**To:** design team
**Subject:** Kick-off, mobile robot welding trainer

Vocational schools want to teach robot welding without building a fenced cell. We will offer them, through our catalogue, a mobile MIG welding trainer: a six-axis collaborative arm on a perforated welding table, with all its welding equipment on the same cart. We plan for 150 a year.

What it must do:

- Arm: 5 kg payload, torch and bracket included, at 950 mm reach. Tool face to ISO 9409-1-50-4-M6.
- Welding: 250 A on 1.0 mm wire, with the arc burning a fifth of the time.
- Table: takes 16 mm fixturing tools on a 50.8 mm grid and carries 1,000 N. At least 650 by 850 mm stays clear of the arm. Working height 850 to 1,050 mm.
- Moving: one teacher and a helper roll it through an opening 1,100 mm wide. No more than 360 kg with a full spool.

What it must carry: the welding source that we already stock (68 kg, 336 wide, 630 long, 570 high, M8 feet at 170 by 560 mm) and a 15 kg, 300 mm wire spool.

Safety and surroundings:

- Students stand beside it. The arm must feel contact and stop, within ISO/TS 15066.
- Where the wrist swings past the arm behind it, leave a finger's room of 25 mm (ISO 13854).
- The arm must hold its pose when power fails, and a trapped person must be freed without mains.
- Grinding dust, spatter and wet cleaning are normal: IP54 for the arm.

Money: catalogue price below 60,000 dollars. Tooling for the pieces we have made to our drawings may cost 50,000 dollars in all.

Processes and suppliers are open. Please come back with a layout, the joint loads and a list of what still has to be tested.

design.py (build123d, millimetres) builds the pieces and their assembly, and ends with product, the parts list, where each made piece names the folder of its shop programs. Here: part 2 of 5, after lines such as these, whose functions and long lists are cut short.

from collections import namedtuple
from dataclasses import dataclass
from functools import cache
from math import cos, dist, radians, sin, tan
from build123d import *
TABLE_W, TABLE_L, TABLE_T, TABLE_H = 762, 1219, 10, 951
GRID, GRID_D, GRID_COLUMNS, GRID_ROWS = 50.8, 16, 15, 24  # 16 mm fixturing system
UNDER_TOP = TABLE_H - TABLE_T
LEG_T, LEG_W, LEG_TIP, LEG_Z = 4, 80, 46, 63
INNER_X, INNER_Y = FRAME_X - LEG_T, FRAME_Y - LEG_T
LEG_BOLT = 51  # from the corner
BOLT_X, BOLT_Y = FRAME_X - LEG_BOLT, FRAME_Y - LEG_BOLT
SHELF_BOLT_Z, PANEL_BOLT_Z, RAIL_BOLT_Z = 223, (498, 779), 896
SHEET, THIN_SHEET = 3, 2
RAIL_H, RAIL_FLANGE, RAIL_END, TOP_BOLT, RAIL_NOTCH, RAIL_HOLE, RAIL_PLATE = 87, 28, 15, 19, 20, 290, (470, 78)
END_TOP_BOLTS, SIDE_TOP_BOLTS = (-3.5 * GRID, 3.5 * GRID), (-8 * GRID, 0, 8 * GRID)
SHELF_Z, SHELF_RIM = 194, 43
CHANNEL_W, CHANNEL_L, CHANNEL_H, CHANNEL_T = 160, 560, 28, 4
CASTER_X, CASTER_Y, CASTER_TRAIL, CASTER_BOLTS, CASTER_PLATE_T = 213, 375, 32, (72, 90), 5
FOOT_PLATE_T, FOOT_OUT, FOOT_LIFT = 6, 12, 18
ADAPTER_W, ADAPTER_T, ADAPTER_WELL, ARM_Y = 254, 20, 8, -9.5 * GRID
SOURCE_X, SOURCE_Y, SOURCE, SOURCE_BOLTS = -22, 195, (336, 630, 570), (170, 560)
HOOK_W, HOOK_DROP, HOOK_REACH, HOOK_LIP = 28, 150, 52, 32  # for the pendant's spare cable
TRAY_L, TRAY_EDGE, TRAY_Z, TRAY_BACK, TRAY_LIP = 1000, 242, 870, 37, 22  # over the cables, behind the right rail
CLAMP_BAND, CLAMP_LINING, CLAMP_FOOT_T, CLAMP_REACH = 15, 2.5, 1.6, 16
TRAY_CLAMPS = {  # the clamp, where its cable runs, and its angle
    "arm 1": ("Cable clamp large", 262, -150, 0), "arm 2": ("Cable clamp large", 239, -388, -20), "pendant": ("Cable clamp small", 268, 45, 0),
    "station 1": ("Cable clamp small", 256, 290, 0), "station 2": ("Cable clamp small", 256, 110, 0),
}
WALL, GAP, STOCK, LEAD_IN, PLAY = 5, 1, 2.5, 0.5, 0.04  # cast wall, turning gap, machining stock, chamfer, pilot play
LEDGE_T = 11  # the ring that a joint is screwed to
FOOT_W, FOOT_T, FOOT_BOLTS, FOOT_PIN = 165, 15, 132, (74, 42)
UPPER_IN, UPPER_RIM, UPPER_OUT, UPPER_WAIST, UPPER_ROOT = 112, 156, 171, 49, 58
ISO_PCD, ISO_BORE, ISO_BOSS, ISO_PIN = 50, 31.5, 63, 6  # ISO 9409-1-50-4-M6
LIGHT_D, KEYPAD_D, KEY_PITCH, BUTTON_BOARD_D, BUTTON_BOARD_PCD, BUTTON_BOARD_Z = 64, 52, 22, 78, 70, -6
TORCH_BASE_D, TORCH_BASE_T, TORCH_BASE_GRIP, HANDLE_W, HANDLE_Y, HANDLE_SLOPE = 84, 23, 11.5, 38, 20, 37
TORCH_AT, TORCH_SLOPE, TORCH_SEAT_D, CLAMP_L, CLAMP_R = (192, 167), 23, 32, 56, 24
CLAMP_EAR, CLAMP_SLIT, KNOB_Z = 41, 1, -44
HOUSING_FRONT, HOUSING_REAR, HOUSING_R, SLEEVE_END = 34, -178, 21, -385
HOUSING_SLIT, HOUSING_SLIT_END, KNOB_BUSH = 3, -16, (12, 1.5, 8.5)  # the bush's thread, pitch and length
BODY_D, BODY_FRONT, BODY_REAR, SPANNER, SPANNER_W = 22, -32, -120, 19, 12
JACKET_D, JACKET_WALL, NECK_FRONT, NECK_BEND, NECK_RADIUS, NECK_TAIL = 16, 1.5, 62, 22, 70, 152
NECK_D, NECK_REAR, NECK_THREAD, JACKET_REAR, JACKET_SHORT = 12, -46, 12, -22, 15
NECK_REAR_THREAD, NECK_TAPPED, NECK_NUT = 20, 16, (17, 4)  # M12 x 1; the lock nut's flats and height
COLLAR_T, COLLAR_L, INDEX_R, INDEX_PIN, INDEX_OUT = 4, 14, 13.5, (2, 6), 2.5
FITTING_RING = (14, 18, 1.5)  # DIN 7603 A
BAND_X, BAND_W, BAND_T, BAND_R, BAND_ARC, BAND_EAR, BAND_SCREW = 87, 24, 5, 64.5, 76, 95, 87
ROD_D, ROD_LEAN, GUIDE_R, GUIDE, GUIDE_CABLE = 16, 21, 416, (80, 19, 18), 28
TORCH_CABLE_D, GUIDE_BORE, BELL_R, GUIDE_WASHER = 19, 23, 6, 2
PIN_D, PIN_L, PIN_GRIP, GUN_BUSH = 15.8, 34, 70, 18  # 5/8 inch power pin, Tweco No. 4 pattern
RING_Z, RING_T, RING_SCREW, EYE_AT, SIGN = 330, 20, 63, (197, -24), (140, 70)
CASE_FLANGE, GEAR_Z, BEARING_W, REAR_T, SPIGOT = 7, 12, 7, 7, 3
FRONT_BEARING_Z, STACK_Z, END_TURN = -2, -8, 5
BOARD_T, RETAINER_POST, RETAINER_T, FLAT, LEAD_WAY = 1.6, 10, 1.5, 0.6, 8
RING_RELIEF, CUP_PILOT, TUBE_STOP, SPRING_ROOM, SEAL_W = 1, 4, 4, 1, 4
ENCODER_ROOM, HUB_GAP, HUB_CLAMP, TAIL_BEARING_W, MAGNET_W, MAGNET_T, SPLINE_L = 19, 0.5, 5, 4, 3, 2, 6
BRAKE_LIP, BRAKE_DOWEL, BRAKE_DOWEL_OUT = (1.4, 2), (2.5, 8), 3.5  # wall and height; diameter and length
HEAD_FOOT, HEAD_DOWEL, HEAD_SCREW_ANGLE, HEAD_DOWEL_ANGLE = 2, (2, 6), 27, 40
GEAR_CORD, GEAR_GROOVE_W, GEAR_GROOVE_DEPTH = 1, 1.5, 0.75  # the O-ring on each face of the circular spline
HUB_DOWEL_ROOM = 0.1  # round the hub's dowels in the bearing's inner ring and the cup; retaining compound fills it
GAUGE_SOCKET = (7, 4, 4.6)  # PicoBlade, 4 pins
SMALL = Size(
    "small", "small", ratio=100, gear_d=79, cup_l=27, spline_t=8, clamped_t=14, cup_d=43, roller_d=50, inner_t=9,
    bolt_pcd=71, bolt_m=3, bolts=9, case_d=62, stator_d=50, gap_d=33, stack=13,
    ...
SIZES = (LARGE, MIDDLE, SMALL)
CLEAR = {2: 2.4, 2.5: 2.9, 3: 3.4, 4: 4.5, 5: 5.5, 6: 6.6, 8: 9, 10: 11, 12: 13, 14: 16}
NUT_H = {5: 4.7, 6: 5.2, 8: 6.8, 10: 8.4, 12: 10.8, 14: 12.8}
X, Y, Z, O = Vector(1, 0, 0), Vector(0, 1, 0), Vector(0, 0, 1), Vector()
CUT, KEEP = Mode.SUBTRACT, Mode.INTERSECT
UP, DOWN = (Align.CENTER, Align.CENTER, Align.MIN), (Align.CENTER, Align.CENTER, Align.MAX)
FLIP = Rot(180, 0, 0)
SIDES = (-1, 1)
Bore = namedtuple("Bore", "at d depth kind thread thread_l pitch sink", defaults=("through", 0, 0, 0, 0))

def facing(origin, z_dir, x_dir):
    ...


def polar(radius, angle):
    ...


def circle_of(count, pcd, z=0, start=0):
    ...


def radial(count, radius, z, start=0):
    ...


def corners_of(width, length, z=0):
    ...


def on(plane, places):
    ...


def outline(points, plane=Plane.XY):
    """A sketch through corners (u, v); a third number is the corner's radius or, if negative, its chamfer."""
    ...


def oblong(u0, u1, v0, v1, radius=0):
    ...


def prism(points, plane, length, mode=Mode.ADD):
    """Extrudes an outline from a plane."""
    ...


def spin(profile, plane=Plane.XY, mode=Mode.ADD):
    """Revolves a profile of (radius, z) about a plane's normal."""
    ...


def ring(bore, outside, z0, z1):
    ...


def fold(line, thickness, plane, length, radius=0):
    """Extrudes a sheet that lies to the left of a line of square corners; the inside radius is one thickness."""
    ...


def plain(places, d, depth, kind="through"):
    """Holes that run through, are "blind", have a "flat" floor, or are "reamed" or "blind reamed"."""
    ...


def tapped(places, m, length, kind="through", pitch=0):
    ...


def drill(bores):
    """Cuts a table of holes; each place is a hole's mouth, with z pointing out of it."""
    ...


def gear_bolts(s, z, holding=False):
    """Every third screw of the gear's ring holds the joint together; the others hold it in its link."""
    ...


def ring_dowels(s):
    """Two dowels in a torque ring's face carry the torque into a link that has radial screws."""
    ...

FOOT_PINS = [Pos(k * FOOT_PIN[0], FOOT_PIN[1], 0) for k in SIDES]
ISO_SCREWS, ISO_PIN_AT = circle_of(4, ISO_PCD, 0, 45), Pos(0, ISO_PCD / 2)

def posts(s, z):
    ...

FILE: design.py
def flange_screws(s, z):
    return [at * FLIP for at in circle_of(4, 2 * s.post_r, z, 22.5)]


def brake_screws(s, z):
    return [at * FLIP for at in circle_of(3, s.brake_d - 6, z)]


def brake_dowel(s):
    return circle_of(1, s.brake_d - 6, s.rear_z, 180)


def head_screws(s, z, angle=HEAD_SCREW_ANGLE):
    return [Pos(*polar(s.encoder_r + 4.5, 180 + k * angle), z) * FLIP for k in SIDES]


def head_dowels(s, z):
    return head_screws(s, z, HEAD_DOWEL_ANGLE)


def hub_dowels(s, z):
    """Four hardened dowels take the torque from the cup through the bearing's inner ring into the torque ring.
    They are pressed into the torque ring and bedded in the other two, so that its spigot alone centres the three."""
    return circle_of(4, s.hub_pcd, z, 45)


def housing_profile(s):
    r, pilot, seat, c = s.case_d / 2, (s.pilot_d - PLAY) / 2, s.stator_d / 2 + 0.025, -LEAD_IN
    return [(seat - 1.525, -s.case_l, c), (r, -s.case_l, c), (r, -LEDGE_T - 1), (pilot, -LEDGE_T), (pilot, 0), (s.gear_d / 2, 0, c),
            (s.gear_d / 2, CASE_FLANGE, c), (seat, CASE_FLANGE, c), (seat, STACK_Z - s.stack), (seat - 1.525, STACK_Z - s.stack)]


def housing_holes(s):
    return [
        *plain(gear_bolts(s, CASE_FLANGE), CLEAR[s.bolt_m], CASE_FLANGE),
        *tapped(gear_bolts(s, CASE_FLANGE, holding=True), s.bolt_m, CASE_FLANGE),
        *tapped(flange_screws(s, -s.case_l), 3, 7, "blind"),
    ]


def make_motor_housing(s):
    with BuildPart() as housing:
        spin(housing_profile(s))
        drill(housing_holes(s))
    return housing.part


def front_flange_profile(s):
    spigot, shoulder, c = (s.stator_d - 0.01) / 2, FRONT_BEARING_Z + BEARING_W + SPRING_ROOM, -LEAD_IN
    return [(s.bearing_d / 2, FRONT_BEARING_Z, c), (spigot, FRONT_BEARING_Z, c), (spigot, CASE_FLANGE), (s.gear_d / 2, CASE_FLANGE, c),
            (s.gear_d / 2, GEAR_Z, c), (s.spline_d / 2, GEAR_Z, c), (s.spline_d / 2, GEAR_Z - 2), (s.seal_d / 2, GEAR_Z - 2, c),
            (s.seal_d / 2, shoulder), (s.bearing_d / 2, shoulder)]


def front_flange_holes(s):
    return plain(circle_of(s.bolts, s.bolt_pcd, GEAR_Z), CLEAR[s.bolt_m], GEAR_Z - CASE_FLANGE)


def gear_groove(s, floor):
    return ring(s.groove_d - GEAR_GROOVE_W, s.groove_d + GEAR_GROOVE_W, floor, floor + GEAR_GROOVE_DEPTH)


def make_front_flange(s):
    with BuildPart() as flange:
        spin(front_flange_profile(s))
        spin(gear_groove(s, GEAR_Z - GEAR_GROOVE_DEPTH), mode=CUT)
        drill(front_flange_holes(s))
    return flange.part


def rear_flange_profile(s):
    """Its bearing locates the shaft: the outer ring is held between this shoulder and the brake.
    Its lip centres the brake, and with it the encoder's head, on that bearing."""
    spigot, top, c = s.rear_spigot_d / 2, SPIGOT - s.case_l, -LEAD_IN
    pilot, lip, end = (s.brake_d + PLAY) / 2, s.brake_d / 2 + BRAKE_LIP[0], s.rear_z - BRAKE_LIP[1]
    return [(s.bearing_d / 2, s.rear_z, c), (pilot, s.rear_z), (pilot, end, -0.3), (lip, end, -0.2), (lip, s.rear_z), (s.case_d / 2, s.rear_z, c),
            (s.case_d / 2, -s.case_l), (spigot, -s.case_l), (spigot, top, c), (s.seal_d / 2, top, -0.3), (s.seal_d / 2, s.rear_z + BEARING_W),
            (s.bearing_d / 2, s.rear_z + BEARING_W)]


def rear_flange_holes(s):
    return [*plain(flange_screws(s, s.rear_z), CLEAR[3], REAR_T), *tapped(posts(s, s.rear_z), 3, REAR_T),
            *tapped(brake_screws(s, s.rear_z), 2.5, REAR_T + SPIGOT),
            *plain([at * FLIP for at in brake_dowel(s)], BRAKE_DOWEL[0] - 0.02, REAR_T + SPIGOT, "reamed")]


def lead_way(s, z):
    """The notch that the motor's leads pass through."""
    with BuildSketch(Plane.XY.offset(z), mode=Mode.PRIVATE) as notch:
        SlotCenterPoint((0, s.lead_r + 22), (0, s.lead_r + 1.5), LEAD_WAY)
    return notch.sketch


def make_rear_flange(s):
    with BuildPart() as flange:
        spin(rear_flange_profile(s))
        extrude(lead_way(s, s.rear_z), REAR_T + SPIGOT, both=True, mode=CUT)
        drill(rear_flange_holes(s))
    return flange.part


def shaft_ends(s):
    """The z ranges of the nose, for the cam, and of the tail, for brake and encoder; each has a flat."""
    return (GEAR_Z + 0.5, GEAR_Z + 9.5), (s.tail_z + HUB_GAP, s.rear_z + 0.2)


def shaft_profile(s):
    (nose, tip), (end, tail) = shaft_ends(s)
    bore, journal, seat, c = s.tube_d / 2 + 0.5, s.journal / 2 + 0.005, s.journal / 2 + 1.75, -0.3  # journals k5
    return [(bore, end), (s.nose_d / 2, end, c), (s.nose_d / 2, tail), (journal, tail, c), (journal, s.rear_z + BEARING_W),
            (seat, s.rear_z + BEARING_W, c), (seat, STACK_Z), (seat + 1.25, STACK_Z, c), (seat + 1.25, STACK_Z + 3, c), (seat, STACK_Z + 3),
            (seat, FRONT_BEARING_Z, c), (journal, FRONT_BEARING_Z), (journal, nose, c), (s.nose_d / 2, nose), (s.nose_d / 2, tip, c), (bore, tip, c)]


def make_rotor_shaft(s):
    with BuildPart() as shaft:
        spin(shaft_profile(s))
        for z0, z1 in shaft_ends(s):
            prism(oblong(s.nose_d / 2 - FLAT, s.journal, -10, 10), Plane.XY.offset(z0), z1 - z0, CUT)
    return shaft.part


SPOKE_ANGLE = 16  # from a spoke's middle to the centre of a slot's end


def torque_ring_profile(s):
    """Only a pad under the hub lies on the output bearing, so that spokes and rim are free. The spigot passes the bearing and centres the cup."""
    bore, boss, outside, c = (s.tube_d + PLAY) / 2, (s.spigot_d - 0.02) / 2, (s.ring_d - PLAY) / 2, -LEAD_IN
    end, pad, stop = s.cup_z - CUP_PILOT, s.hub_d / 2 - 0.5, s.web_z - TUBE_STOP
    return [(bore, end, -0.3), (boss, end, c), (boss, s.pad_z), (pad, s.pad_z), (pad, s.ring_z), (outside, s.ring_z, c), (outside, s.output_z, c),
            (s.rim_bore / 2, s.output_z, c), (s.rim_bore / 2, s.web_z), (s.tube_bore / 2, s.web_z, c), (s.tube_bore / 2, stop), (bore, stop)]


def torque_ring_holes(s):
    holes = plain(circle_of(8, s.hub_pcd, s.web_z, 22.5), CLEAR[s.hub_m], s.web_z - s.pad_z) + tapped(circle_of(8, s.rim_pcd, s.output_z), s.rim_m, s.ring_t)
    holes += plain(hub_dowels(s, s.web_z), s.hub_dowel[0] - 0.02, s.web_z - s.pad_z, "reamed")
    if s.radial_m:
        holes += plain(ring_dowels(s), s.dowel[0] - 0.02, s.ring_t, "reamed")
        holes += tapped(radial(8, s.ring_d / 2, s.web_z, 22.5), s.radial_m, (s.ring_d - s.rim_bore) / 2 + 0.6)
    return holes


def spoke_slot(s):
    """Radius and width of the four slots that leave the spokes."""
    return (s.hub_d + s.rim_bore - 1) / 4, (s.rim_bore - 1 - s.hub_d) / 2


def make_torque_ring(s):
    radius, width = spoke_slot(s)
    with BuildPart() as sensor:
        spin(torque_ring_profile(s))
        with BuildSketch(Plane.XY.offset(s.ring_z)):
            with BuildLine(mode=Mode.PRIVATE):
                arc = CenterArc((0, 0), radius, SPOKE_ANGLE, 90 - 2 * SPOKE_ANGLE)
            with PolarLocations(0, 4):
                SlotArc(arc, width)
        extrude(amount=s.ring_t, dir=Z, mode=CUT)
        drill(torque_ring_holes(s))
    return sensor.part


def cable_tube_profile(s):
    bore, outside, top = s.tube_bore / 2, s.tube_d / 2, s.web_z - TUBE_STOP
    return [(bore, s.tube_z), (outside, s.tube_z, -0.4), (outside, top), (bore, top)]


def make_cable_tube(s):
    """It takes the output's angle back to the encoder. It is hardened and ground, since the gear's inner seal runs on it."""
    with BuildPart() as tube:
        spin(cable_tube_profile(s))
    return tube.part


def motor_hub_profile(s):
    bore, outside, seat, bearing = s.nose_d / 2 + 0.01, s.encoder_r - 0.5, s.encoder_r - MAGNET_T - 0.01, s.tail_bearing[1] / 2
    front, floor, end, c = s.tail_z + HUB_CLAMP, s.tail_z + HUB_GAP, s.tail_z - TAIL_BEARING_W, -0.3
    return [(bore, front, c), (outside, front, c), (outside, s.tail_z), (seat, s.tail_z), (seat, end, c), (bearing, end, c), (bearing, floor), (bore, floor)]


def output_hub_profile(s):
    bore, outside, seat, neck = s.tube_d / 2 + 0.01, s.encoder_r - 0.5, s.encoder_r - MAGNET_T - 0.01, s.tail_bearing[0] / 2 + 0.005
    shoulder, back, end, c = s.tail_z - TAIL_BEARING_W, s.code_z - MAGNET_W, s.code_z - MAGNET_W - HUB_CLAMP, -0.3
    return [(bore, s.tail_z), (neck, s.tail_z, -0.2), (neck, shoulder), (neck + 0.8, shoulder), (neck + 0.8, s.code_z), (seat, s.code_z, c), (seat, back),
            (outside, back), (outside, end, c), (s.tube_bore / 2, end, c), (s.tube_bore / 2, s.tube_z), (bore, s.tube_z)]


def motor_hub_screw(s, radius):
    return radial(1, radius, s.tail_z + HUB_CLAMP - 2.25)


def output_hub_screw(s, radius):
    return radial(1, radius, s.code_z - MAGNET_W - 2.25)


def motor_hub_holes(s):
    return tapped(motor_hub_screw(s, s.encoder_r - 0.5), 3, s.encoder_r - s.nose_d / 2)


def output_hub_holes(s):
    return tapped(output_hub_screw(s, s.encoder_r - 0.5), 3, s.encoder_r - s.tube_d / 2)


def make_motor_encoder_hub(s):
    """It is pushed up to the brake's hub, and set on the shaft's flat."""
    with BuildPart() as hub:
        spin(motor_hub_profile(s))
        drill(motor_hub_holes(s))
    return hub.part


def make_output_encoder_hub(s):
    """It is pushed home on the cable tube and set there; its bearing runs in the motor's hub, and keeps both rings on one axis."""
    with BuildPart() as hub:
        spin(output_hub_profile(s))
        drill(output_hub_holes(s))
    return hub.part


def make_cable_retainer(s):
    with BuildPart() as retainer:
        with BuildSketch() as shape:
            SlotCenterToCenter(2 * s.post_r, 8)
            Circle(10.5)
            fillet(shape.vertices().filter_by_position(Axis.X, -11, 11), 3)
            Circle(SMALL.tube_bore / 2, mode=CUT)
            with GridLocations(2 * s.post_r, 0, 2, 1):
                Circle(CLEAR[3] / 2, mode=CUT)
        extrude(amount=RETAINER_T)
    return retainer.part


BOARD_BORE, BOARD_NOTCH, SOCKET_R = 14, (5, 12), 27


def board_holes(s):
    return [polar(size.post_r, 90 * k) for size in SIZES if size.family == s.family for k in range(4)]


def make_drive_board(s):
    depth, width = BOARD_NOTCH
    with BuildPart() as board:
        with BuildSketch():
            Circle(s.board_d / 2)
            Circle(BOARD_BORE / 2, mode=CUT)
            with PolarLocations(s.board_d / 2, 4, 45):
                RectangleRounded(2 * depth, width, 2, mode=CUT)
            with Locations(*board_holes(s)):
                Circle(1.6, mode=CUT)
        extrude(amount=BOARD_T)
    return board.part


def make_button_board():
    with BuildPart() as board:
        with BuildSketch():
            Circle(BUTTON_BOARD_D / 2)
            with PolarLocations(BUTTON_BOARD_PCD / 2, 4, 45):
                Circle(1.6, mode=CUT)
        extrude(amount=BOARD_T)
    return board.part


# ---------------------------------------------------------------- bought units of a joint
def shaft_bore(s, z0, z1, play):
    """Cuts the bore with a flat that sits on the shaft's nose or tail."""
    with BuildSketch(Plane.XY.offset(z0), mode=Mode.PRIVATE) as bore:
        Circle((s.nose_d + play) / 2)
        split(bisect_by=Plane.YZ.offset(s.nose_d / 2 - FLAT + 0.03), keep=Keep.BOTTOM)
    extrude(bore.sketch, z1 - z0, dir=Z, mode=CUT)


def make_stator(s):
    bore, outside, end = s.gap_d / 2, s.stator_d / 2, STACK_Z - s.stack
    with BuildPart() as stator:
        spin([(bore, end), (outside, end, -0.5), (outside, STACK_Z), (bore, STACK_Z)])
        with BuildSketch(Plane.XY.offset(end)):
            with PolarLocations(bore, 18):
                Rectangle(1.6, 1.6)
        extrude(amount=s.stack, mode=CUT)
        spin(oblong(bore + 1, outside - 2.2, end - END_TURN, STACK_Z + END_TURN, -1))
    return stator.part


def make_rotor(s):
    with BuildPart() as rotor:
        spin([(s.journal / 2 + 1.775, STACK_Z - s.stack), (s.gap_d / 2 - 0.5, STACK_Z - s.stack), (s.gap_d / 2 - 0.5, STACK_Z),
              (s.journal / 2 + 1.775, STACK_Z, -0.4)])
        with BuildSketch(Plane.XY.offset(STACK_Z)):
            with PolarLocations(s.gap_d / 2 - 0.5, 16):
                Rectangle(2, 1)
        extrude(amount=-s.stack, mode=CUT)
    return rotor.part


def ball_track(s, play):
    """The face between a ball bearing's rings, with the row of balls as a ridge of the inner one."""
    r, z = s.journal / 2 + 1.9 + play, BEARING_W / 2
    return [(r, 0), (r, z - 1.5), (r + 1.5, z - 0.7), (r + 1.5, z + 0.7), (r, z + 1.5), (r, BEARING_W)]


def make_bearing_inner(s):
    with BuildPart() as inner:
        spin([(s.journal / 2, 0, -0.3), *ball_track(s, 0), (s.journal / 2, BEARING_W, -0.3)])
    return inner.part


def make_bearing_outer(s):
    with BuildPart() as outer:
        spin([(s.bearing_d / 2, 0, -0.3), *ball_track(s, 0.05), (s.bearing_d / 2, BEARING_W, -0.3)])
    return outer.part


def make_wave_spring(s):  # drawn as the flat room that it fills
    with BuildPart() as spring:
        spin(ring(s.seal_d, s.bearing_d - 0.6, 0, SPRING_ROOM))
    return spring.part


def make_lip_seal(shaft, outside, width):
    r, rim = shaft / 2, outside / 2
    with BuildPart() as seal:
        spin([(r + 0.6, 0), (rim, 0), (rim, width), (rim - 1, width), (rim - 1, 1.2), (r + 1.4, 1.2), (r + 1, width - 0.5), (r, width - 0.5), (r, width - 1.2)])
    return seal.part


def tail_track(s, play):
    r, z = s.tail_bearing[0] / 2 + 1 + play, -TAIL_BEARING_W / 2
    return [(r, 0), (r, z + 0.9), (r + 0.9, z + 0.4), (r + 0.9, z - 0.4), (r, z - 0.9), (r, -TAIL_BEARING_W)]


def make_tail_bearing_inner(s):
    r = s.tail_bearing[0] / 2
    with BuildPart() as inner:
        spin([(r, 0, -0.2), *tail_track(s, 0), (r, -TAIL_BEARING_W, -0.2)])
    return inner.part


def make_tail_bearing_outer(s):
    r = s.tail_bearing[1] / 2
    with BuildPart() as outer:
        spin([(r, 0, -0.2), *tail_track(s, 0.05), (r, -TAIL_BEARING_W, -0.2)])
    return outer.part


def make_circular_spline(s):
    top = GEAR_Z + s.spline_t
    with BuildPart() as spline:
        spin(ring(s.cup_d + 0.2, s.gear_d, GEAR_Z, top))
        spin(oblong(s.cup_d / 2 + 0.1, (s.spline_d - PLAY) / 2, GEAR_Z - 1.5, top + 1.5, -0.4))
        drill(plain(circle_of(s.bolts, s.bolt_pcd, top), CLEAR[s.bolt_m], s.spline_t))
    return spline.part


def make_gear_seal(s):
    """It keeps the gear's grease in."""
    with BuildPart() as seal:
        Torus(s.groove_d / 2, GEAR_CORD / 2)
    return seal.part


def flexspline_holes(s):
    return tapped(circle_of(8, s.hub_pcd, s.cup_z, 22.5), s.hub_m, 7)


def make_flexspline(s):  # drawn round and without teeth
    r, top, boss, bore = s.cup_d / 2, s.cup_z, s.hub_pcd / 2 + s.hub_m, s.spigot_d / 2
    with BuildPart() as cup:
        spin([(r - 0.6, GEAR_Z), (r, GEAR_Z), (r, top - 1), (boss, top - 1), (boss, top), (bore, top), (bore, top - 7), (boss, top - 7),
              (boss, top - 1.6), (r - 0.6, top - 1.6)])
        drill(flexspline_holes(s) + plain(hub_dowels(s, top), s.hub_dowel[0] + HUB_DOWEL_ROOM, 7))
    return cup.part


def make_wave_generator(s):
    """Its hub stands out past the shaft's nose, and holds the inner seal."""
    z0, z1 = shaft_ends(s)[0]
    r, (seal_d, seal_w) = s.cup_d / 2 - 0.7, s.tube_seal
    top = z1 + HUB_GAP + seal_w
    with BuildPart() as cam:
        spin([(0, z0 + 0.3), (s.nose_d / 2, z0 + 0.3), (s.nose_d / 2 + 0.15, z0), (r, z0, -0.4), (r, z0 + s.spline_t - 1, -0.4),
              (s.nose_d / 2 + 4, z0 + s.spline_t - 1), (s.nose_d / 2 + 3, top), (seal_d / 2, top, -0.3), (seal_d / 2, top - seal_w), (0, top - seal_w)])
        shaft_bore(s, z0, top - seal_w, -0.03)
    return cam.part


def raceway(s, play):
    """The line of the crossed rollers, from the rear to the front."""
    r, z = s.roller_d / 2 + play, s.cup_z + s.inner_t / 2
    return [(r, z - 3), (r + 3, z), (r, z + 3)]


def make_output_bearing_outer(s):
    foot, top, nose = GEAR_Z + s.spline_t, s.pad_z, s.ring_d / 2 - 1
    with BuildPart() as outer:
        spin([(s.roller_d / 2, foot), *raceway(s, 0), (s.roller_d / 2, top), (nose, top, -LEAD_IN), (nose, s.flange_z),
              (s.gear_d / 2, s.flange_z, -LEAD_IN), (s.gear_d / 2, foot)])
        spin(ring(0, s.cup_d + 2, foot, s.cup_z), mode=CUT)
        spin(ring(0, s.spline_d, foot, foot + 2), mode=CUT)
        spin(gear_groove(s, foot), mode=CUT)
        drill(plain(circle_of(s.bolts, s.bolt_pcd, s.flange_z), CLEAR[s.bolt_m], s.flange_z - foot))
    return outer.part


def make_output_bearing_inner(s):
    r, bore = s.roller_d / 2 - 0.05, s.spigot_d / 2
    with BuildPart() as inner:
        spin([(bore, s.cup_z), (r, s.cup_z), *raceway(s, -0.05), (r, s.pad_z), (bore, s.pad_z, -LEAD_IN)])
        drill(plain(circle_of(8, s.hub_pcd, s.pad_z, 22.5), CLEAR[s.hub_m], s.inner_t))
        drill(plain(hub_dowels(s, s.pad_z), s.hub_dowel[0] + HUB_DOWEL_ROOM, s.inner_t))
    return inner.part


def brake_holes(s):
    return tapped(head_screws(s, s.brake_z), 2, 4)


def make_brake(s):
    bore, room = s.nose_d / 2 + 3, s.brake_d / 2 - 5.5
    with BuildPart() as brake:
        spin([(bore, s.brake_z), (s.brake_d / 2, s.brake_z, -LEAD_IN), (s.brake_d / 2, s.rear_z, -0.3), (bore, s.rear_z), (bore, s.rear_z - 1.5),
              (room, s.rear_z - 1.5), (room, s.rear_z - 4), (bore, s.rear_z - 4)])
        extrude(lead_way(s, s.brake_z), s.brake_t, dir=Z, mode=CUT)
        drill(plain(brake_screws(s, s.brake_z), CLEAR[2.5], s.brake_t) + brake_holes(s))
        drill(plain(brake_dowel(s), BRAKE_DOWEL[0] + 0.02, BRAKE_DOWEL_OUT + 1, "blind"))
        drill(plain(head_dowels(s, s.brake_z), HEAD_DOWEL[0] - 0.01, HEAD_DOWEL[1] - HEAD_FOOT, "blind"))
    return brake.part


def brake_spline(s, play):
    with BuildSketch(Plane.XY.offset(s.rear_z - HUB_GAP), mode=Mode.PRIVATE) as spline:
        Circle(s.nose_d / 2 + 1.5 + play)
        with PolarLocations(s.nose_d / 2 + 1.5, 12):
            Rectangle(2 + 2 * play, 3 + 2 * play)
    return spline.sketch


def make_brake_hub(s):
    """The shaft's flat drives it. It lies between the rear bearing and the motor's encoder hub."""
    with BuildPart() as hub:
        spin(ring(0, s.nose_d + 3, s.brake_z - HUB_GAP, s.rear_z))
        extrude(brake_spline(s, 0), SPLINE_L, dir=-Z)
        shaft_bore(s, s.brake_z - HUB_GAP, s.rear_z, PLAY)
    return hub.part


def make_brake_disc(s):
    """It floats on the hub's splines; it is drawn with the brake released."""
    with BuildPart() as disc:
        spin(ring(0, s.brake_d - 12, s.rear_z - 3.9, s.rear_z - 1.6))
        extrude(brake_spline(s, 0.05), SPLINE_L, dir=-Z, mode=CUT)
    return disc.part


def make_encoder_ring(s):
    with BuildPart() as code:
        spin(oblong(s.encoder_r - MAGNET_T, s.encoder_r, -MAGNET_W, 0))
    return code.part


def make_encoder_head(s):
    with BuildPart() as head:
        with BuildSketch(Plane.XY.offset(s.brake_z)):
            with BuildLine(mode=Mode.PRIVATE):
                arc = CenterArc((0, 0), s.encoder_r + 4.5, 180 - HEAD_DOWEL_ANGLE, 2 * HEAD_DOWEL_ANGLE)
            SlotArc(arc, 5.5)
        extrude(amount=HEAD_FOOT, dir=-Z)
        prism(oblong(-s.encoder_r - 6, -s.encoder_r - 0.5, -5.5, 5.5), Plane.XY.offset(s.brake_z), s.code_z - MAGNET_W - s.brake_z)
        drill(plain(head_screws(s, s.brake_z - HEAD_FOOT), CLEAR[2], HEAD_FOOT))
        drill(plain(head_dowels(s, s.brake_z - HEAD_FOOT), HEAD_DOWEL[0] + 0.02, HEAD_FOOT))
    return head.part


def make_strain_gauges(s):
    with BuildPart() as gauges:
        with BuildSketch(Plane.XY.offset(s.web_z)):
            Circle(s.hub_d / 2 + 2)
            Circle(s.hub_d / 2, mode=CUT)
            with PolarLocations(s.hub_d / 2 + 2.5, 4):
                Rectangle(4, 4.5)
        extrude(amount=0.6)
        with Locations((s.hub_d / 2 + 2.5, 0, s.web_z)):
            Box(4, 4.5, 1.5, align=UP)  # amplifier
        with Locations((s.gauge_r, 0, s.web_z)):
            Box(*GAUGE_SOCKET, align=UP)
    return gauges.part


def make_grommet(hole, cable):
    r = 0.515 * hole  # squeezed by 3%
    with BuildPart() as grommet:
        spin([(cable / 2, -4, -0.8), (r, -4, -0.8), (r, 0), (r + 1.5, 0), (r + 1.5, 1.5), (cable / 2, 1.5, -0.8)])
    return grommet.part


CLIPS, CLIP_FOOT = {"Bus clip": 4, "Lead clip": 14}, 4


def make_cable_clip(cable):
    half, centre = cable / 2 + 2, cable / 2 + CLIP_FOOT
    with BuildPart() as clip:
        Box(cable + 8, cable + 8, 1.5, align=UP)
        prism([(-half, 1), (half, 1), (half, centre + half, half - 1), (-half, centre + half, half - 1)], Plane.YZ.offset(-3), 6)
        spin(ring(0, cable, -3, 3), facing(Z * centre, X, Y), CUT)
    return clip.part


# ---------------------------------------------------------------- torch bracket: y out of the flange, z up the handle
FLANGE_FACE = facing(O, Y, -X)
TORCH = facing((0, *TORCH_AT), (0, *polar(1, -TORCH_SLOPE)), -X)  # z toward the nozzle, y up, x to the left
HANDLE_BACK = facing((0, HANDLE_Y, 38), (0, *polar(1, 90 + HANDLE_SLOPE)), (0, *polar(1, HANDLE_SLOPE)))
HANDLE_SIDE = facing(HANDLE_BACK.from_local_coords((75, 0, -22)) + X * HANDLE_W / 2, X, HANDLE_BACK.x_dir)
HANDLE_POCKET, HANDLE_LID = (100, 32, 31, 7), (122, 40, THIN_SHEET, 7)  # length, width, depth, corner
HANDLE_LID_SCREWS = circle_of(2, 111, -THIN_SHEET)
HANDLE_BUTTONS = on(HANDLE_BACK, [Pos(38, 0), Pos(62, 0)])
HANDLE_CABLE = HANDLE_BACK.location * Pos(56, 0, -51) * FLIP
HANDLE_SCREWS = on(FLANGE_FACE, [Pos(0, k * 10, HANDLE_Y + 8) for k in SIDES])
CLAMP_FOOT_SCREWS = [Pos(HANDLE_W / 2, -42, k * 16) * Rot(0, 90, 0) for k in SIDES]
# Dowels fix the handle on its base, the saddle on the handle and the torch in the saddle, so that the tool point comes back
HANDLE_DOWELS = [Pos(k * 12, 0, HANDLE_Y) for k in SIDES]
SADDLE_DOWELS = [Pos(HANDLE_W / 2, -41, k * 23.5) * Rot(0, 90, 0) for k in SIDES]
TORCH_KEY = radial(1, TORCH_SEAT_D / 2, 0)
BUTTON_PLATE, BUTTON_PLATE_AT = (70, 32, 1.5), HANDLE_BACK.location * Pos(50, 0)
BUTTON_PLATE_SCREWS = corners_of(58, 20)
CLAMP_SCREWS = [Pos(0, a * 22, b * 16) * Rot(0, -90, 0) for a in SIDES for b in SIDES]

TORCH_BASE_PROFILE = [(0, -5), ((ISO_BORE - PLAY) / 2, -5, -LEAD_IN), ((ISO_BORE - PLAY) / 2, 0), (TORCH_BASE_D / 2, 0, -LEAD_IN),
                      (TORCH_BASE_D / 2, TORCH_BASE_T, -2), (0, TORCH_BASE_T)]
TORCH_BASE_HOLES = [
    *plain([at * Pos(0, 0, TORCH_BASE_T) for at in ISO_SCREWS], CLEAR[6], TORCH_BASE_T),
    *plain([at * Pos(0, 0, TORCH_BASE_T) for at in ISO_SCREWS], 11, TORCH_BASE_T - TORCH_BASE_GRIP, "flat"),
    *plain([ISO_PIN_AT * Pos(0, 0, HANDLE_Y)], ISO_PIN - 0.02, HANDLE_Y, "reamed"),
    *tapped([Pos(0, k * 10, HANDLE_Y) for k in SIDES], 6, 14, "blind"),
    *plain(HANDLE_DOWELS, 3.98, 8, "blind reamed"),
]


def make_torch_base():
    with BuildPart() as base:
        spin(TORCH_BASE_PROFILE)
        with Locations((0, 0, HANDLE_Y)):
            Box(HANDLE_W + 0.2, TORCH_BASE_D, 5, align=UP, mode=CUT)
        drill(TORCH_BASE_HOLES[:4])
        drill(TORCH_BASE_HOLES[4:])
    return base.part


def handle_outline():
    head = [TORCH.from_local_coords((0, up, ahead)) for ahead, up in ((37, -41), (37, -34), (-37, -34))] + [HANDLE_BACK.from_local_coords((142, 0))]
    return [(HANDLE_Y, -24), *[(p.Y, p.Z, radius) for p, radius in zip(head, (6, 2, 2, 12))], (HANDLE_Y, HANDLE_BACK.origin.Z)]


HANDLE_HOLES = [
    *tapped(on(HANDLE_SIDE, HANDLE_LID_SCREWS), 3, 8, "blind"),
    *tapped(on(TORCH, CLAMP_FOOT_SCREWS), 6, 16, "blind"),
    *plain(on(TORCH, SADDLE_DOWELS), 3.98, 8, "blind reamed"),
    *plain([at * FLIP for at in on(FLANGE_FACE, HANDLE_DOWELS)], 4.02, 6, "blind reamed"),
    *tapped([BUTTON_PLATE_AT * at for at in BUTTON_PLATE_SCREWS[:2]], 3, 6, "blind"),
    *tapped([BUTTON_PLATE_AT * at for at in BUTTON_PLATE_SCREWS[2:]], 3, 6),
    *tapped(HANDLE_BUTTONS, 12, 6, pitch=1),
    *plain([HANDLE_CABLE], 8, 13),
    *plain([at * Pos(0, 0, -8) * FLIP for at in HANDLE_SCREWS], CLEAR[6], 8),
]
HANDLE_WELLS = [Bore(at * Pos(0, 0, depth), 11, depth, "flat") for at, depth in zip(HANDLE_SCREWS, (20, 46))]


def make_handle():
    with BuildPart() as handle:
        prism(handle_outline(), Plane.YZ.offset(-HANDLE_W / 2), HANDLE_W)
        chamfer([e for side in (0, -1) for e in handle.edges().group_by(Axis.X)[side]], 1.5)
        for length, width, depth, corner in (HANDLE_POCKET, HANDLE_LID):
            prism(oblong(-length / 2, length / 2, -width / 2, width / 2, corner), HANDLE_SIDE, -depth, CUT)
        drill(HANDLE_HOLES)
        drill(HANDLE_WELLS)
    return handle.part


def make_handle_lid():
    length, width, thickness, corner = HANDLE_LID
    with BuildPart() as lid:
        with BuildSketch():
            RectangleRounded(length - 0.6, width - 0.6, corner)
        extrude(amount=-thickness)
        drill(plain([at * FLIP for at in HANDLE_LID_SCREWS], CLEAR[3], thickness))
    return lid.part


def make_button_plate():
    length, width, thickness = BUTTON_PLATE
    with BuildPart() as plate:
        prism(oblong(-length / 2, length / 2, -width / 2, width / 2, 4), Plane.XY, thickness)
        drill(plain([BUTTON_PLATE_AT.inverse() * at * FLIP for at in HANDLE_BUTTONS], 19, thickness))
        drill(plain([at * FLIP for at in BUTTON_PLATE_SCREWS], CLEAR[3], thickness))
    return plate.part


def make_teach_button():
    with BuildPart() as button:
        spin([(0, -12), (6, -12), (6, 0), (9, 0), (9, 2, -1), (6, 2), (6, 3.5, 1), (0, 3.5)])
    return button.part


SADDLE_HOLES = [
    *tapped([at * Pos(0, 0, -CLAMP_SLIT / 2) for at in CLAMP_SCREWS], 4, 11, "blind"),
    *plain([at * Pos(0, 0, CLAMP_EAR - HANDLE_W / 2) for at in CLAMP_FOOT_SCREWS], CLEAR[6], CLAMP_EAR - HANDLE_W / 2),
    *plain([at * FLIP for at in SADDLE_DOWELS], 4.02, 6, "blind reamed"),
    *plain([at * FLIP for at in TORCH_KEY], 3.98, 9, "blind reamed"),
]
CLAMP_CAP_HOLES = plain([at * Pos(0, 0, 10) for at in CLAMP_SCREWS], CLEAR[4], 10 - CLAMP_SLIT / 2)


def clamp_section(corners):
    with BuildSketch(mode=Mode.PRIVATE) as section:
        add(outline(corners))
        Circle(TORCH_SEAT_D / 2, mode=CUT)
    return section.sketch


def saddle_section():
    x, foot = CLAMP_SLIT / 2, HANDLE_W / 2
    return clamp_section([(x, -27), (foot, -27, 8.5), (foot, -58), (CLAMP_EAR, -58, 3), (CLAMP_EAR, 2, 3), (CLAMP_R, 8, 8), (CLAMP_R, 27, -5), (x, 27)])


def clamp_cap_section():
    x = -CLAMP_SLIT / 2
    return clamp_section([(x, -27), (x, 27), (-CLAMP_R, 27, -5), (-CLAMP_R, -27, -5)])


def make_torch_saddle():
    with BuildPart() as saddle:
        extrude(saddle_section(), CLAMP_L / 2, both=True)
        drill(SADDLE_HOLES)
    return saddle.part


CLAMP_CAP_WELLS = plain([at * Pos(0, 0, CLAMP_R) for at in CLAMP_SCREWS], 7.5, CLAMP_R - 10, "flat")


def make_torch_clamp():
    with BuildPart() as clamp:
        extrude(clamp_cap_section(), CLAMP_L / 2, both=True)
        drill(CLAMP_CAP_WELLS)
        drill(CLAMP_CAP_HOLES)
    return clamp.part


# ---------------------------------------------------------------- torch
def knob_at(radius):
    return radial(1, radius, KNOB_Z, 90)


TORCH_HOUSING_PROFILE = [
    (BODY_D / 2, HOUSING_REAR, -LEAD_IN), (17, HOUSING_REAR, -1), (HOUSING_R, HOUSING_REAR + 18), (HOUSING_R, -125), (24, -122), (24, -104, -1),
    (HOUSING_R, -104), (HOUSING_R, -CLAMP_L / 2, -1), (TORCH_SEAT_D / 2, -CLAMP_L / 2), (TORCH_SEAT_D / 2, HOUSING_FRONT, -0.3),
    (BODY_D / 2, HOUSING_FRONT, -LEAD_IN),
]
INDEX_AT, KNOB_TIP = Pos(0, INDEX_R, HOUSING_FRONT), BODY_D / 2 - 2
TORCH_HOUSING_HOLES = [
    *tapped(knob_at(HOUSING_R), KNOB_BUSH[0], 12, pitch=KNOB_BUSH[1]),
    *plain(TORCH_KEY, 4, 2.5, "blind"),
    *plain([INDEX_AT], INDEX_PIN[0] + 0.02, INDEX_OUT + 1, "blind reamed"),
]
FITTING_D, BODY_BORE, GAS_BORE, LINER_D = FITTING_RING[0], 8.5, 8, 3.2
FITTING_Z = BODY_REAR - FITTING_RING[2]
TORCH_BODY_PROFILE = [
    (FITTING_D / 2, BODY_REAR), (BODY_D / 2 - 0.05, BODY_REAR, -1), (BODY_D / 2 - 0.05, BODY_FRONT, -1), (NECK_D / 2, BODY_FRONT),
    (NECK_D / 2, BODY_FRONT - NECK_TAPPED), (NECK_D / 2 - 0.5, BODY_FRONT - NECK_TAPPED), (NECK_D / 2 - 0.5, BODY_FRONT - NECK_TAPPED - 2),
    (BODY_BORE / 2, BODY_FRONT - NECK_TAPPED - 2), (BODY_BORE / 2, BODY_REAR + 20),
    (FITTING_D / 2 - 0.5, BODY_REAR + 20), (FITTING_D / 2 - 0.5, BODY_REAR + 18), (FITTING_D / 2, BODY_REAR + 18),
]
# The knob's cone seats in this dimple, and takes the cable's pull and twist off the neck.
TORCH_BODY_HOLES = [Bore(*knob_at(BODY_D / 2), 2.5, 3, "blind", sink=7)]
COLLAR_BORE = JACKET_D + 0.03
NECK_COLLAR_PROFILE = [
    (COLLAR_BORE / 2, JACKET_REAR, -LEAD_IN), ((BODY_D - PLAY) / 2, JACKET_REAR, -1), ((BODY_D - PLAY) / 2, HOUSING_FRONT),
    (TORCH_SEAT_D / 2, HOUSING_FRONT, -0.3), (TORCH_SEAT_D / 2, HOUSING_FRONT + COLLAR_T, -LEAD_IN), (BODY_D / 2, HOUSING_FRONT + COLLAR_T),
    (JACKET_D / 2 + 1.5, HOUSING_FRONT + COLLAR_L), (COLLAR_BORE / 2, HOUSING_FRONT + COLLAR_L, -LEAD_IN),
]
NECK_COLLAR_HOLES = plain([INDEX_AT * Pos(0, 0, COLLAR_T)], INDEX_PIN[0] - 0.02, COLLAR_T, "reamed")
NECK_TIP = Plane(Pos(0, -NECK_RADIUS, NECK_FRONT) * Rot(NECK_BEND, 0, 0) * Pos(0, NECK_RADIUS, NECK_TAIL))
# The neck's end seats on the diffuser's shoulder, which seals the gas and carries the current.
DIFFUSER_PROFILE = [(NECK_D / 2, -10), (7.9, -10, -0.3), (7.9, 4), (6.3, 4), (6.3, 6), (7, 6), (7, 15, -0.6), (6, 15), (6, 34, -LEAD_IN),
                    (GAS_BORE / 2, 34), (GAS_BORE / 2, 0), (NECK_D / 2, 0)]
DIFFUSER_HOLES = plain(radial(4, 6, 19), 2.5, 2.6)
# The insulator's skirt is piloted on the jacket, which so takes a knock on the nozzle.
INSULATOR_PROFILE = [(JACKET_D / 2 + 0.05, -25), (9.5, -25), (11, -17), (11, -6), (10, -6), (10, 15, -LEAD_IN), (7, 15), (7, 4), (JACKET_D / 2 + 0.05, 4)]
NOZZLE_PROFILE = [(10, -6), (11, -6), (11, 50), (9.5, 64), (7.5, 64), (7.5, 38), (10, 30)]
TIP_PROFILE = [(0.6, 52.4), (1.75, 52), (1.75, 24), (4, 24, -0.8), (4, 32), (3.1, 32), (3.1, 34), (5, 34), (5, 54), (2.5, 62), (0.6, 62)]


def make_torch_housing():
    """It insulates the welding current from the arm. Its nose is slit, so that the clamp squeezes it on the neck's collar."""
    with BuildPart() as housing:
        spin(TORCH_HOUSING_PROFILE)
        with BuildSketch(Plane.XZ):
            SlotCenterPoint((0, HOUSING_FRONT), (0, HOUSING_SLIT_END), HOUSING_SLIT)
        extrude(amount=HOUSING_R, mode=CUT)
        drill(TORCH_HOUSING_HOLES)
    return housing.part


def spanner_flats(z):
    """Two spanners tighten the cable's fitting in the body to 25 N m, while the housing is pushed back on the cable's sleeve."""
    for k in SIDES:
        prism(oblong(k * SPANNER / 2, k * BODY_D, -BODY_D, BODY_D), Plane.XY.offset(z), SPANNER_W, CUT)


def make_torch_body():
    with BuildPart() as body:
        spin(TORCH_BODY_PROFILE)
        spanner_flats(BODY_REAR)
        drill(TORCH_BODY_HOLES)
    return body.part


def along_neck(outside, bore, start, beyond):
    """Sweeps a tube along the neck's line, from a z of the body to so far beyond the neck's end."""
    with BuildLine(mode=Mode.PRIVATE) as path:
        straight = Line((0, 0, start), (0, 0, NECK_FRONT))
        bend = TangentArc(straight @ 1, NECK_TIP.offset(-NECK_TAIL).origin, tangent=Z)
        Line(bend @ 1, NECK_TIP.offset(beyond).origin)
    with BuildSketch(Plane.XY.offset(start), mode=Mode.PRIVATE) as section:
        Circle(outside / 2)
        Circle(bore / 2, mode=CUT)
    sweep(section.sketch, path=path.line)


def make_torch_neck():
    """The live tube. The body is screwed on it until its dimple faces the knob, and locked by the nut, with gas sealant under the nut."""
    with BuildPart() as neck:
        along_neck(NECK_D, GAS_BORE, NECK_REAR, 0)
    return neck.part


def make_neck_sleeve():
    with BuildPart() as sleeve:
        along_neck(JACKET_D - 2 * JACKET_WALL, NECK_D, NECK_REAR + NECK_REAR_THREAD, -NECK_THREAD)
    return sleeve.part


def make_neck_jacket():
    """It carries the nozzle's loads and no current. It is pushed over the straight neck and its sleeve, and the three are bent as one."""
    with BuildPart() as jacket:
        along_neck(JACKET_D, JACKET_D - 2 * JACKET_WALL, JACKET_REAR, -JACKET_SHORT)
    return jacket.part


def make_neck_collar():
    """A 200 C retaining compound holds it on the jacket. It cures in a jig, which sets it from the body's dimple and the plane of the bend."""
    with BuildPart() as collar:
        spin(NECK_COLLAR_PROFILE)
        drill(NECK_COLLAR_HOLES)
    return collar.part


def make_neck_nut():
    with BuildPart() as nut:
        hexagon(NECK_NUT[0], 0, NECK_NUT[1])
        Hole(NECK_D / 2)
    return nut.part


def make_knob_bush():
    outside, _, length = KNOB_BUSH
    with BuildPart() as bush:
        spin([(4, -length), (outside / 2, -length, -0.6), (outside / 2, 0), (4, 0)])
    return bush.part


def make_wire_liner():  # it goes on through the torch cable to the feeder, where it is clamped; only the torch's length is drawn
    with BuildPart() as liner:
        along_neck(LINER_D, LINER_D / 2, SLEEVE_END, 52)
    return liner.part


def make_gas_diffuser():
    with BuildPart() as diffuser:
        spin(DIFFUSER_PROFILE)
        drill(DIFFUSER_HOLES)
    return diffuser.part


def make_nozzle_insulator():
    with BuildPart() as insulator:
        spin(INSULATOR_PROFILE)
    return insulator.part


def make_gas_nozzle():
    with BuildPart() as nozzle:
        spin(NOZZLE_PROFILE)
    return nozzle.part


def make_contact_tip():
    with BuildPart() as tip:
        spin(TIP_PROFILE)
    return tip.part


def make_neck_knob():
    with BuildPart() as knob:
        spin([(0, 0), (4, 0, -2.5), (4, 13), (9, 13), (9, 15), (15, 15, 2), (15, 38, 6), (0, 38)])
    return knob.part


def make_cable_sleeve():
    with BuildPart() as sleeve:
        spin([(GAS_BORE / 2, BODY_REAR + 14), (FITTING_D / 2, BODY_REAR + 14, -0.6), (FITTING_D / 2, FITTING_Z), (BODY_D / 2 - 0.2, FITTING_Z, -LEAD_IN),
              (BODY_D / 2 - 0.2, SLEEVE_END, -1), (GAS_BORE / 2, SLEEVE_END)])
        spanner_flats(FITTING_Z - SPANNER_W)
    return sleeve.part


def make_power_pin():  # its gas port and the two O-rings beside it aren't drawn
    """The cable's feeder end, which takes current, gas and liner from the gun bush."""
    r = PIN_D / 2
    with BuildPart() as pin:
        spin([(LINER_D / 2, -PIN_L), (r, -PIN_L, -1), (r, -13), (r - 1, -13), (r - 1, -5), (r, -5), (r, 0), (16, 0, 2), (16, 30, 10), (11, PIN_GRIP, -1),
              (LINER_D / 2, PIN_GRIP)])
    return pin.part


# ---------------------------------------------------------------- guides of the torch cable
BAND_FLAT, BAND_BEND = 4, 7.5  # between the rolled part and each ear: a flat, and the bend's inside radius
BAND_GAP = BAND_R * cos(radians(BAND_ARC)) - BAND_FLAT * sin(radians(BAND_ARC)) - (BAND_T + BAND_BEND) * (1 - cos(radians(BAND_ARC)))
BAND_SCREWS = [Pos(k * BAND_SCREW, BAND_GAP + BAND_T) * Rot(-90, 0, 0) for k in SIDES]


def make_band_half():
    middle = BAND_R + BAND_T / 2
    with BuildPart() as band:
        with BuildLine() as path:
            rolled = CenterArc((0, 0), middle, 90 - BAND_ARC, 2 * BAND_ARC)
            for end, k in ((0, -1), (1, 1)):
                flat = Line(rolled @ end, rolled @ end + (rolled % end) * k * BAND_FLAT)
                bend = JernArc(flat @ 1, flat % 1, BAND_BEND + BAND_T / 2, -k * BAND_ARC)
                Line(bend @ 1, (-k * BAND_EAR, (bend @ 1).Y))
        with BuildSketch(facing((BAND_EAR, BAND_GAP + BAND_T / 2, 0), X, Y)):
            Rectangle(BAND_T, BAND_W)
        sweep(path=path.wire())
        drill(plain(BAND_SCREWS, CLEAR[5], BAND_T))
    return band.part


def make_band_liner():
    with BuildPart() as liner:
        revolve(outline(oblong(BAND_R - 2, BAND_R, -BAND_W / 2, BAND_W / 2), Plane.XZ.rotated((0, 0, 90 - BAND_ARC))), Axis.Z, 2 * BAND_ARC)
    return liner.part


ROD_L = GUIDE_R + 10 - BAND_R - BAND_T
ROD_HOLES = plain(radial(1, ROD_D / 2, ROD_L - 10), CLEAR[6], ROD_D)


def make_guide_rod():
    with BuildPart() as rod:
        spin(ring(ROD_D - 4, ROD_D, 0, ROD_L))
        drill(ROD_HOLES)
    return rod.part


def make_rod_plug():
    rib = ROD_D / 2 - 1.7  # 0.6 over the bore
    with BuildPart() as bung:
        spin([(0, -6), (rib - 0.8, -6), (rib, -5), (rib, -4), (rib - 0.8, -3.5), (rib, -2.5), (rib, 0), (ROD_D / 2 - 0.2, 0), (ROD_D / 2 - 0.2, 3, 2), (0, 3)])
    return bung.part


def make_saddle_washer():
    """Its origin lies on the rod's axis, which is its x."""
    with BuildPart() as washer:
        spin(ring(CLEAR[6], ROD_D - 1, 4, ROD_D / 2 + GUIDE_WASHER))
        spin(ring(0, ROD_D, -ROD_D, ROD_D), Plane.YZ, CUT)
    return washer.part


# Guide and eye are both split through the cable's way, so that the cable is laid in with its ends on.
JAW_T = GUIDE[1]
GUIDE_WAY = (GUIDE_CABLE, -JAW_T / 2)
GUIDE_SCREWS = [Pos(x, -1.5 * JAW_T) * Rot(90, 0, 0) for x in (52, 62, 72)]
EYE_SCREWS = [Pos(EYE_AT[0] + JAW_T, EYE_AT[1] + k * 22) * Rot(0, 90, 0) for k in SIDES]
GUIDE_CAP_HOLES, EYE_CAP_HOLES = (plain(places, CLEAR[4], JAW_T) for places in (GUIDE_SCREWS, EYE_SCREWS))


def jaw_threads(places):
    return tapped([at * Pos(0, 0, -JAW_T) for at in places], 4, 13, "blind")


GUIDE_HOLES = jaw_threads(GUIDE_SCREWS) + tapped([Rot(0, -90, 0)], 6, 14, "blind")


def jaw_outline(corners, way):
    with BuildSketch(mode=Mode.PRIVATE) as jaw:
        add(outline(corners))
        with Locations(way):
            Circle(GUIDE_BORE / 2, mode=CUT)
    return jaw.sketch


def make_jaw(section, height, way, holes):
    """Half of a way for the cable, with a bell mouth at each end: the cable runs free up to 20 degrees off its axis."""
    r, half = GUIDE_BORE / 2, height / 2
    with BuildPart() as jaw:
        extrude(section, half, both=True)
        spin([(0, -half - 1), (r + BELL_R + 1, -half - 1), (r + BELL_R + 1, -half), (r, -half, BELL_R), (r, half, BELL_R), (r + BELL_R + 1, half),
              (r + BELL_R + 1, half + 1), (0, half + 1)], Plane((*way, 0)), CUT)
        drill(holes)
    return jaw.part


def cable_guide_outline():
    return jaw_outline(oblong(0, GUIDE[0], -JAW_T / 2, JAW_T / 2, 2), GUIDE_WAY)


def guide_cap_outline():
    return jaw_outline(oblong(0, GUIDE[0], -1.5 * JAW_T, -JAW_T / 2, 2), GUIDE_WAY)


def make_cable_guide():
    return make_jaw(cable_guide_outline(), GUIDE[2], GUIDE_WAY, GUIDE_HOLES)


def make_guide_cap():
    return make_jaw(guide_cap_outline(), GUIDE[2], GUIDE_WAY, GUIDE_CAP_HOLES)


SIGN_Z = UPPER_OUT + THIN_SHEET
RING_SCREWS = [Pos(0, k * RING_SCREW, 0) * Rot(0, 90, 0) for k in SIDES]
RING_HOLES = tapped([Pos(SIGN_Z - CLAMP_SLIT, 0) * at for at in RING_SCREWS], 5, 15, "blind")
EYE_HOLES = plain([Pos(SIGN_Z + 12, 0) * at for at in RING_SCREWS], CLEAR[5], 12) + jaw_threads(EYE_SCREWS)
EYE_HALF = 27


def arm_ring_outline():
    end, inside, outside = SIGN_Z - CLAMP_SLIT, 53, 71
    return outline([(end, -outside), (end, -inside), (UPPER_IN, -inside, 25), (UPPER_IN, inside, 25), (end, inside), (end, outside),
                    (UPPER_IN - 17, outside, 52), (UPPER_IN - 17, -outside, 52)])


def make_arm_ring():
    with BuildPart() as clamp:
        extrude(arm_ring_outline(), RING_T / 2, both=True)
        drill(RING_HOLES)
    return clamp.part


def cable_eye_outline():
    (x, y), bar = EYE_AT, SIGN_Z + 12
    return jaw_outline([(SIGN_Z, -71), (bar, -71, 2), (bar, y - EYE_HALF, 6.5), (x, y - EYE_HALF), (x, y + EYE_HALF), (bar, y + EYE_HALF + 18, 20),
                        (bar, 71, 2), (SIGN_Z, 71)], EYE_AT)


def eye_cap_outline():
    x, y = EYE_AT
    return jaw_outline(oblong(x, x + JAW_T, y - EYE_HALF, y + EYE_HALF, 1), EYE_AT)


def make_cable_eye():
    return make_jaw(cable_eye_outline(), RING_T, EYE_AT, EYE_HOLES)


def make_eye_cap():
    return make_jaw(eye_cap_outline(), RING_T, EYE_AT, EYE_CAP_HOLES)


def make_sign_plate():
    with BuildPart() as sign:
        with BuildSketch():
            RectangleRounded(*SIGN, 6)
        extrude(amount=THIN_SHEET)
    return sign.part


# ---------------------------------------------------------------- cart
RAILS = [  # name, half length between the bolts, screws of the top, place of its outer top edge
    *[("End rail", BOLT_X, END_TOP_BOLTS, Rot(0, 0, a) * Pos(0, -INNER_Y, UNDER_TOP)) for a in (0, 180)],
    *[("Side rail", BOLT_Y, SIDE_TOP_BOLTS, Rot(0, 0, a) * Pos(0, -INNER_X, UNDER_TOP)) for a in (90, 270)],
]
TOP_SCREWS = [at * Pos(x, TOP_BOLT, -UNDER_TOP) for _, _, screws, at in RAILS for x in screws]
# The work lead, the earth lead and the shelf's bond each have a stud, on a pad that is ground bright
WORK_STUD, EARTH_STUDS, BOND_BOLT = (4.5 * GRID, 6 * GRID), ((3.5 * GRID, GRID), (3.5 * GRID, 4 * GRID)), (200, 240)
STUD_SIZES, STUD_DEPTH, PAD, LUG_T, LOCK_WASHER_T = {"Work stud": (12, 32), "Earth stud": (8, 25)}, TABLE_T - 1, (32, 0.1), 2, 0.8
WASHER_M12, SPRING_WASHER_M12 = (13, 24, 2.5), (13, 18, 1.5)
GLANDS = {"source": (25, (58, -200)), "controller": (16, (190, -70)), "earth": (16, (215, 50))}  # in the shelf's floor
TOP_HOLES = [
    *tapped([at * Pos(0, 0, TABLE_T) for at in TOP_SCREWS + [Pos(*p) for p in EARTH_STUDS]], 8, TABLE_T),
    *tapped([Pos(*WORK_STUD, TABLE_T)], 12, TABLE_T),
]
CASTERS = [Pos(a * CASTER_X, b * CASTER_Y, SHELF_Z - CHANNEL_T) for b in SIDES for a in SIDES]
SOURCE_SCREWS = [Pos(SOURCE_X, SOURCE_Y) * at for at in corners_of(*SOURCE_BOLTS)]
ADAPTER_BOLTS = corners_of(4 * GRID, 4 * GRID, ADAPTER_T)
ADAPTER_HOLES = [
    *plain(ADAPTER_BOLTS, CLEAR[14], ADAPTER_T),
    *plain(ADAPTER_BOLTS, 23, ADAPTER_WELL, "flat"),
    *tapped(corners_of(FOOT_BOLTS, FOOT_BOLTS, ADAPTER_T), 10, ADAPTER_T),
    *plain([at * Pos(0, 0, ADAPTER_T) for at in FOOT_PINS], 5.98, ADAPTER_T, "reamed"),
]


def toward(point, way):
    """A place whose z points the given way."""
    return Plane(origin=point, z_dir=way).location


def make_table_top():
    with BuildPart() as top:
        with BuildSketch():
            RectangleRounded(TABLE_W, TABLE_L, 6)
        extrude(amount=TABLE_T)
        chamfer([e for side in (0, -1) for e in top.edges().group_by(Axis.Z)[side]], 1)  # students lean on this rim
        with Locations(WORK_STUD, *EARTH_STUDS):
            Box(PAD[0], PAD[0], PAD[1], align=UP, mode=CUT)
        drill(TOP_HOLES)
        with GridLocations(GRID, GRID, GRID_COLUMNS, GRID_ROWS):
            Hole(GRID_D / 2, 2 * TABLE_T)
    return top.part


def make_adapter_plate():
    with BuildPart() as plate:
        with BuildSketch():
            RectangleRounded(ADAPTER_W, ADAPTER_W, 6)
        extrude(amount=ADAPTER_T)
        drill(ADAPTER_HOLES[:4])
        drill(ADAPTER_HOLES[4:])
    return plate.part


def make_leg():
    """Its outer corner is the z axis."""
    heights = (SHELF_BOLT_Z, *PANEL_BOLT_Z, RAIL_BOLT_Z)
    with BuildPart() as leg:
        fold([(0, LEG_W), (0, 0), (LEG_W, 0)], LEG_T, Plane.XY.offset(LEG_Z), UNDER_TOP - LEG_Z)
        for plane, way in ((Plane.XZ, -1), (Plane.YZ, 1)):
            prism([(LEG_TIP, LEG_Z), (LEG_W, LEG_Z), (LEG_W, SHELF_Z)], plane, way * LEG_T, CUT)
        drill(plain([toward((LEG_BOLT, 0, z), -Y) for z in heights] + [toward((0, LEG_BOLT, z), -X) for z in heights], CLEAR[10], LEG_T))
    return leg.part


def make_foot_plate():
    reach = FOOT_OUT + 19
    with BuildPart() as plate:
        prism([(-reach, -reach, 18), (4, -reach, 18), (LEG_TIP + 4, -5, 3), (LEG_TIP + 4, 10, 3), (10, LEG_TIP + 4, 3), (-5, LEG_TIP + 4, 3),
               (-reach, 4, 18)], Plane.XY, -FOOT_PLATE_T)
        drill(plain([Pos(-FOOT_OUT, -FOOT_OUT)], CLEAR[12], FOOT_PLATE_T))
    return plate.part


def make_rail(half, top_screws):
    with BuildPart() as rail:
        fold([(RAIL_FLANGE, 0), (0, 0), (0, -RAIL_H)], SHEET, Plane.YZ.offset(-half - RAIL_END), 2 * (half + RAIL_END))
        drill(plain([toward((k * half, 0, RAIL_BOLT_Z - UNDER_TOP), -Y) for k in SIDES], CLEAR[10], SHEET))
        drill(plain([Pos(x, TOP_BOLT) for x in top_screws], CLEAR[8], SHEET))
    return rail.part


def make_side_rail():
    """Its flange is notched under a column of the table's holes."""
    inset = INNER_X - (GRID_COLUMNS // 2 - 1) * GRID
    with BuildPart() as rail:
        add(make_rail(BOLT_Y, SIDE_TOP_BOLTS))
        with BuildSketch():
            with GridLocations(GRID, 0, GRID_ROWS - 4, 1):
                SlotCenterPoint((0, RAIL_FLANGE + 2), (0, inset + 1), RAIL_NOTCH)
        extrude(amount=-SHEET, mode=CUT)
        drill(plain([toward((RAIL_HOLE, 0, RAIL_BOLT_Z - UNDER_TOP), -Y)], CLEAR[10], SHEET))
    return rail.part


def make_rail_plate():
    with BuildPart() as plate:
        with BuildSketch():
            RectangleRounded(*RAIL_PLATE, 8)
        extrude(amount=THIN_SHEET)
    return plate.part


def make_cable_hook():
    """It lies in the corner of a side rail, under the middle screw of the top."""
    with BuildPart() as hook:
        fold([(RAIL_FLANGE + 2, -SHEET), (SHEET, -SHEET), (SHEET, -HOOK_DROP), (HOOK_REACH, -HOOK_DROP), (HOOK_REACH, HOOK_LIP - HOOK_DROP)],
             SHEET, Plane.YZ.offset(-HOOK_W / 2), HOOK_W)
        drill(plain([Pos(0, TOP_BOLT, -SHEET)], CLEAR[8], SHEET))
    return hook.part


TRAY_X = INNER_X - SHEET - NUT_H[10]
TRAY_BOLTS = [toward((TRAY_X - THIN_SHEET, k * BOLT_Y, RAIL_BOLT_Z), -X) for k in SIDES]
TRAY_SCREWS = {key: Pos(x, y, TRAY_Z) * Rot(0, 0, angle) * facing(X * CLAMP_REACH, -Z, -X).location for key, (_, x, y, angle) in TRAY_CLAMPS.items()}


def make_spatter_tray():
    """It catches what falls through the two columns of holes over the cables, and is brushed out from its ends.
    It stands on the nuts of the rail's bolts, and the hook passes behind it."""
    with BuildPart() as tray:
        fold([(TRAY_EDGE, TRAY_Z + TRAY_LIP), (TRAY_EDGE, TRAY_Z), (TRAY_X, TRAY_Z), (TRAY_X, TRAY_Z + TRAY_BACK)], THIN_SHEET,
             Plane.XZ.offset(-TRAY_L / 2), TRAY_L, 3)
        drill(plain(TRAY_BOLTS, CLEAR[10], THIN_SHEET) + plain(TRAY_SCREWS.values(), CLEAR[6], THIN_SHEET))
    return tray.part


def clamp_way(cable):
    """The cable's line through a clamp whose screw stands at the origin."""
    return facing((CLAMP_REACH, 0, cable / 2 + CLAMP_LINING), Y, X)


def make_cable_clamp(cable):
    half = CLAMP_BAND / 2
    with BuildPart() as clamp:
        prism([(-half, -half, 6), (CLAMP_REACH, -half), (CLAMP_REACH, half), (-half, half, 6)], Plane.XY, CLAMP_FOOT_T)
        spin(ring(0, cable + 2 * CLAMP_LINING - 0.2, -half, half), clamp_way(cable))
        spin(ring(0, cable, -half, half), clamp_way(cable), CUT)
        drill(plain([FLIP], CLEAR[6], CLAMP_FOOT_T))
    return clamp.part
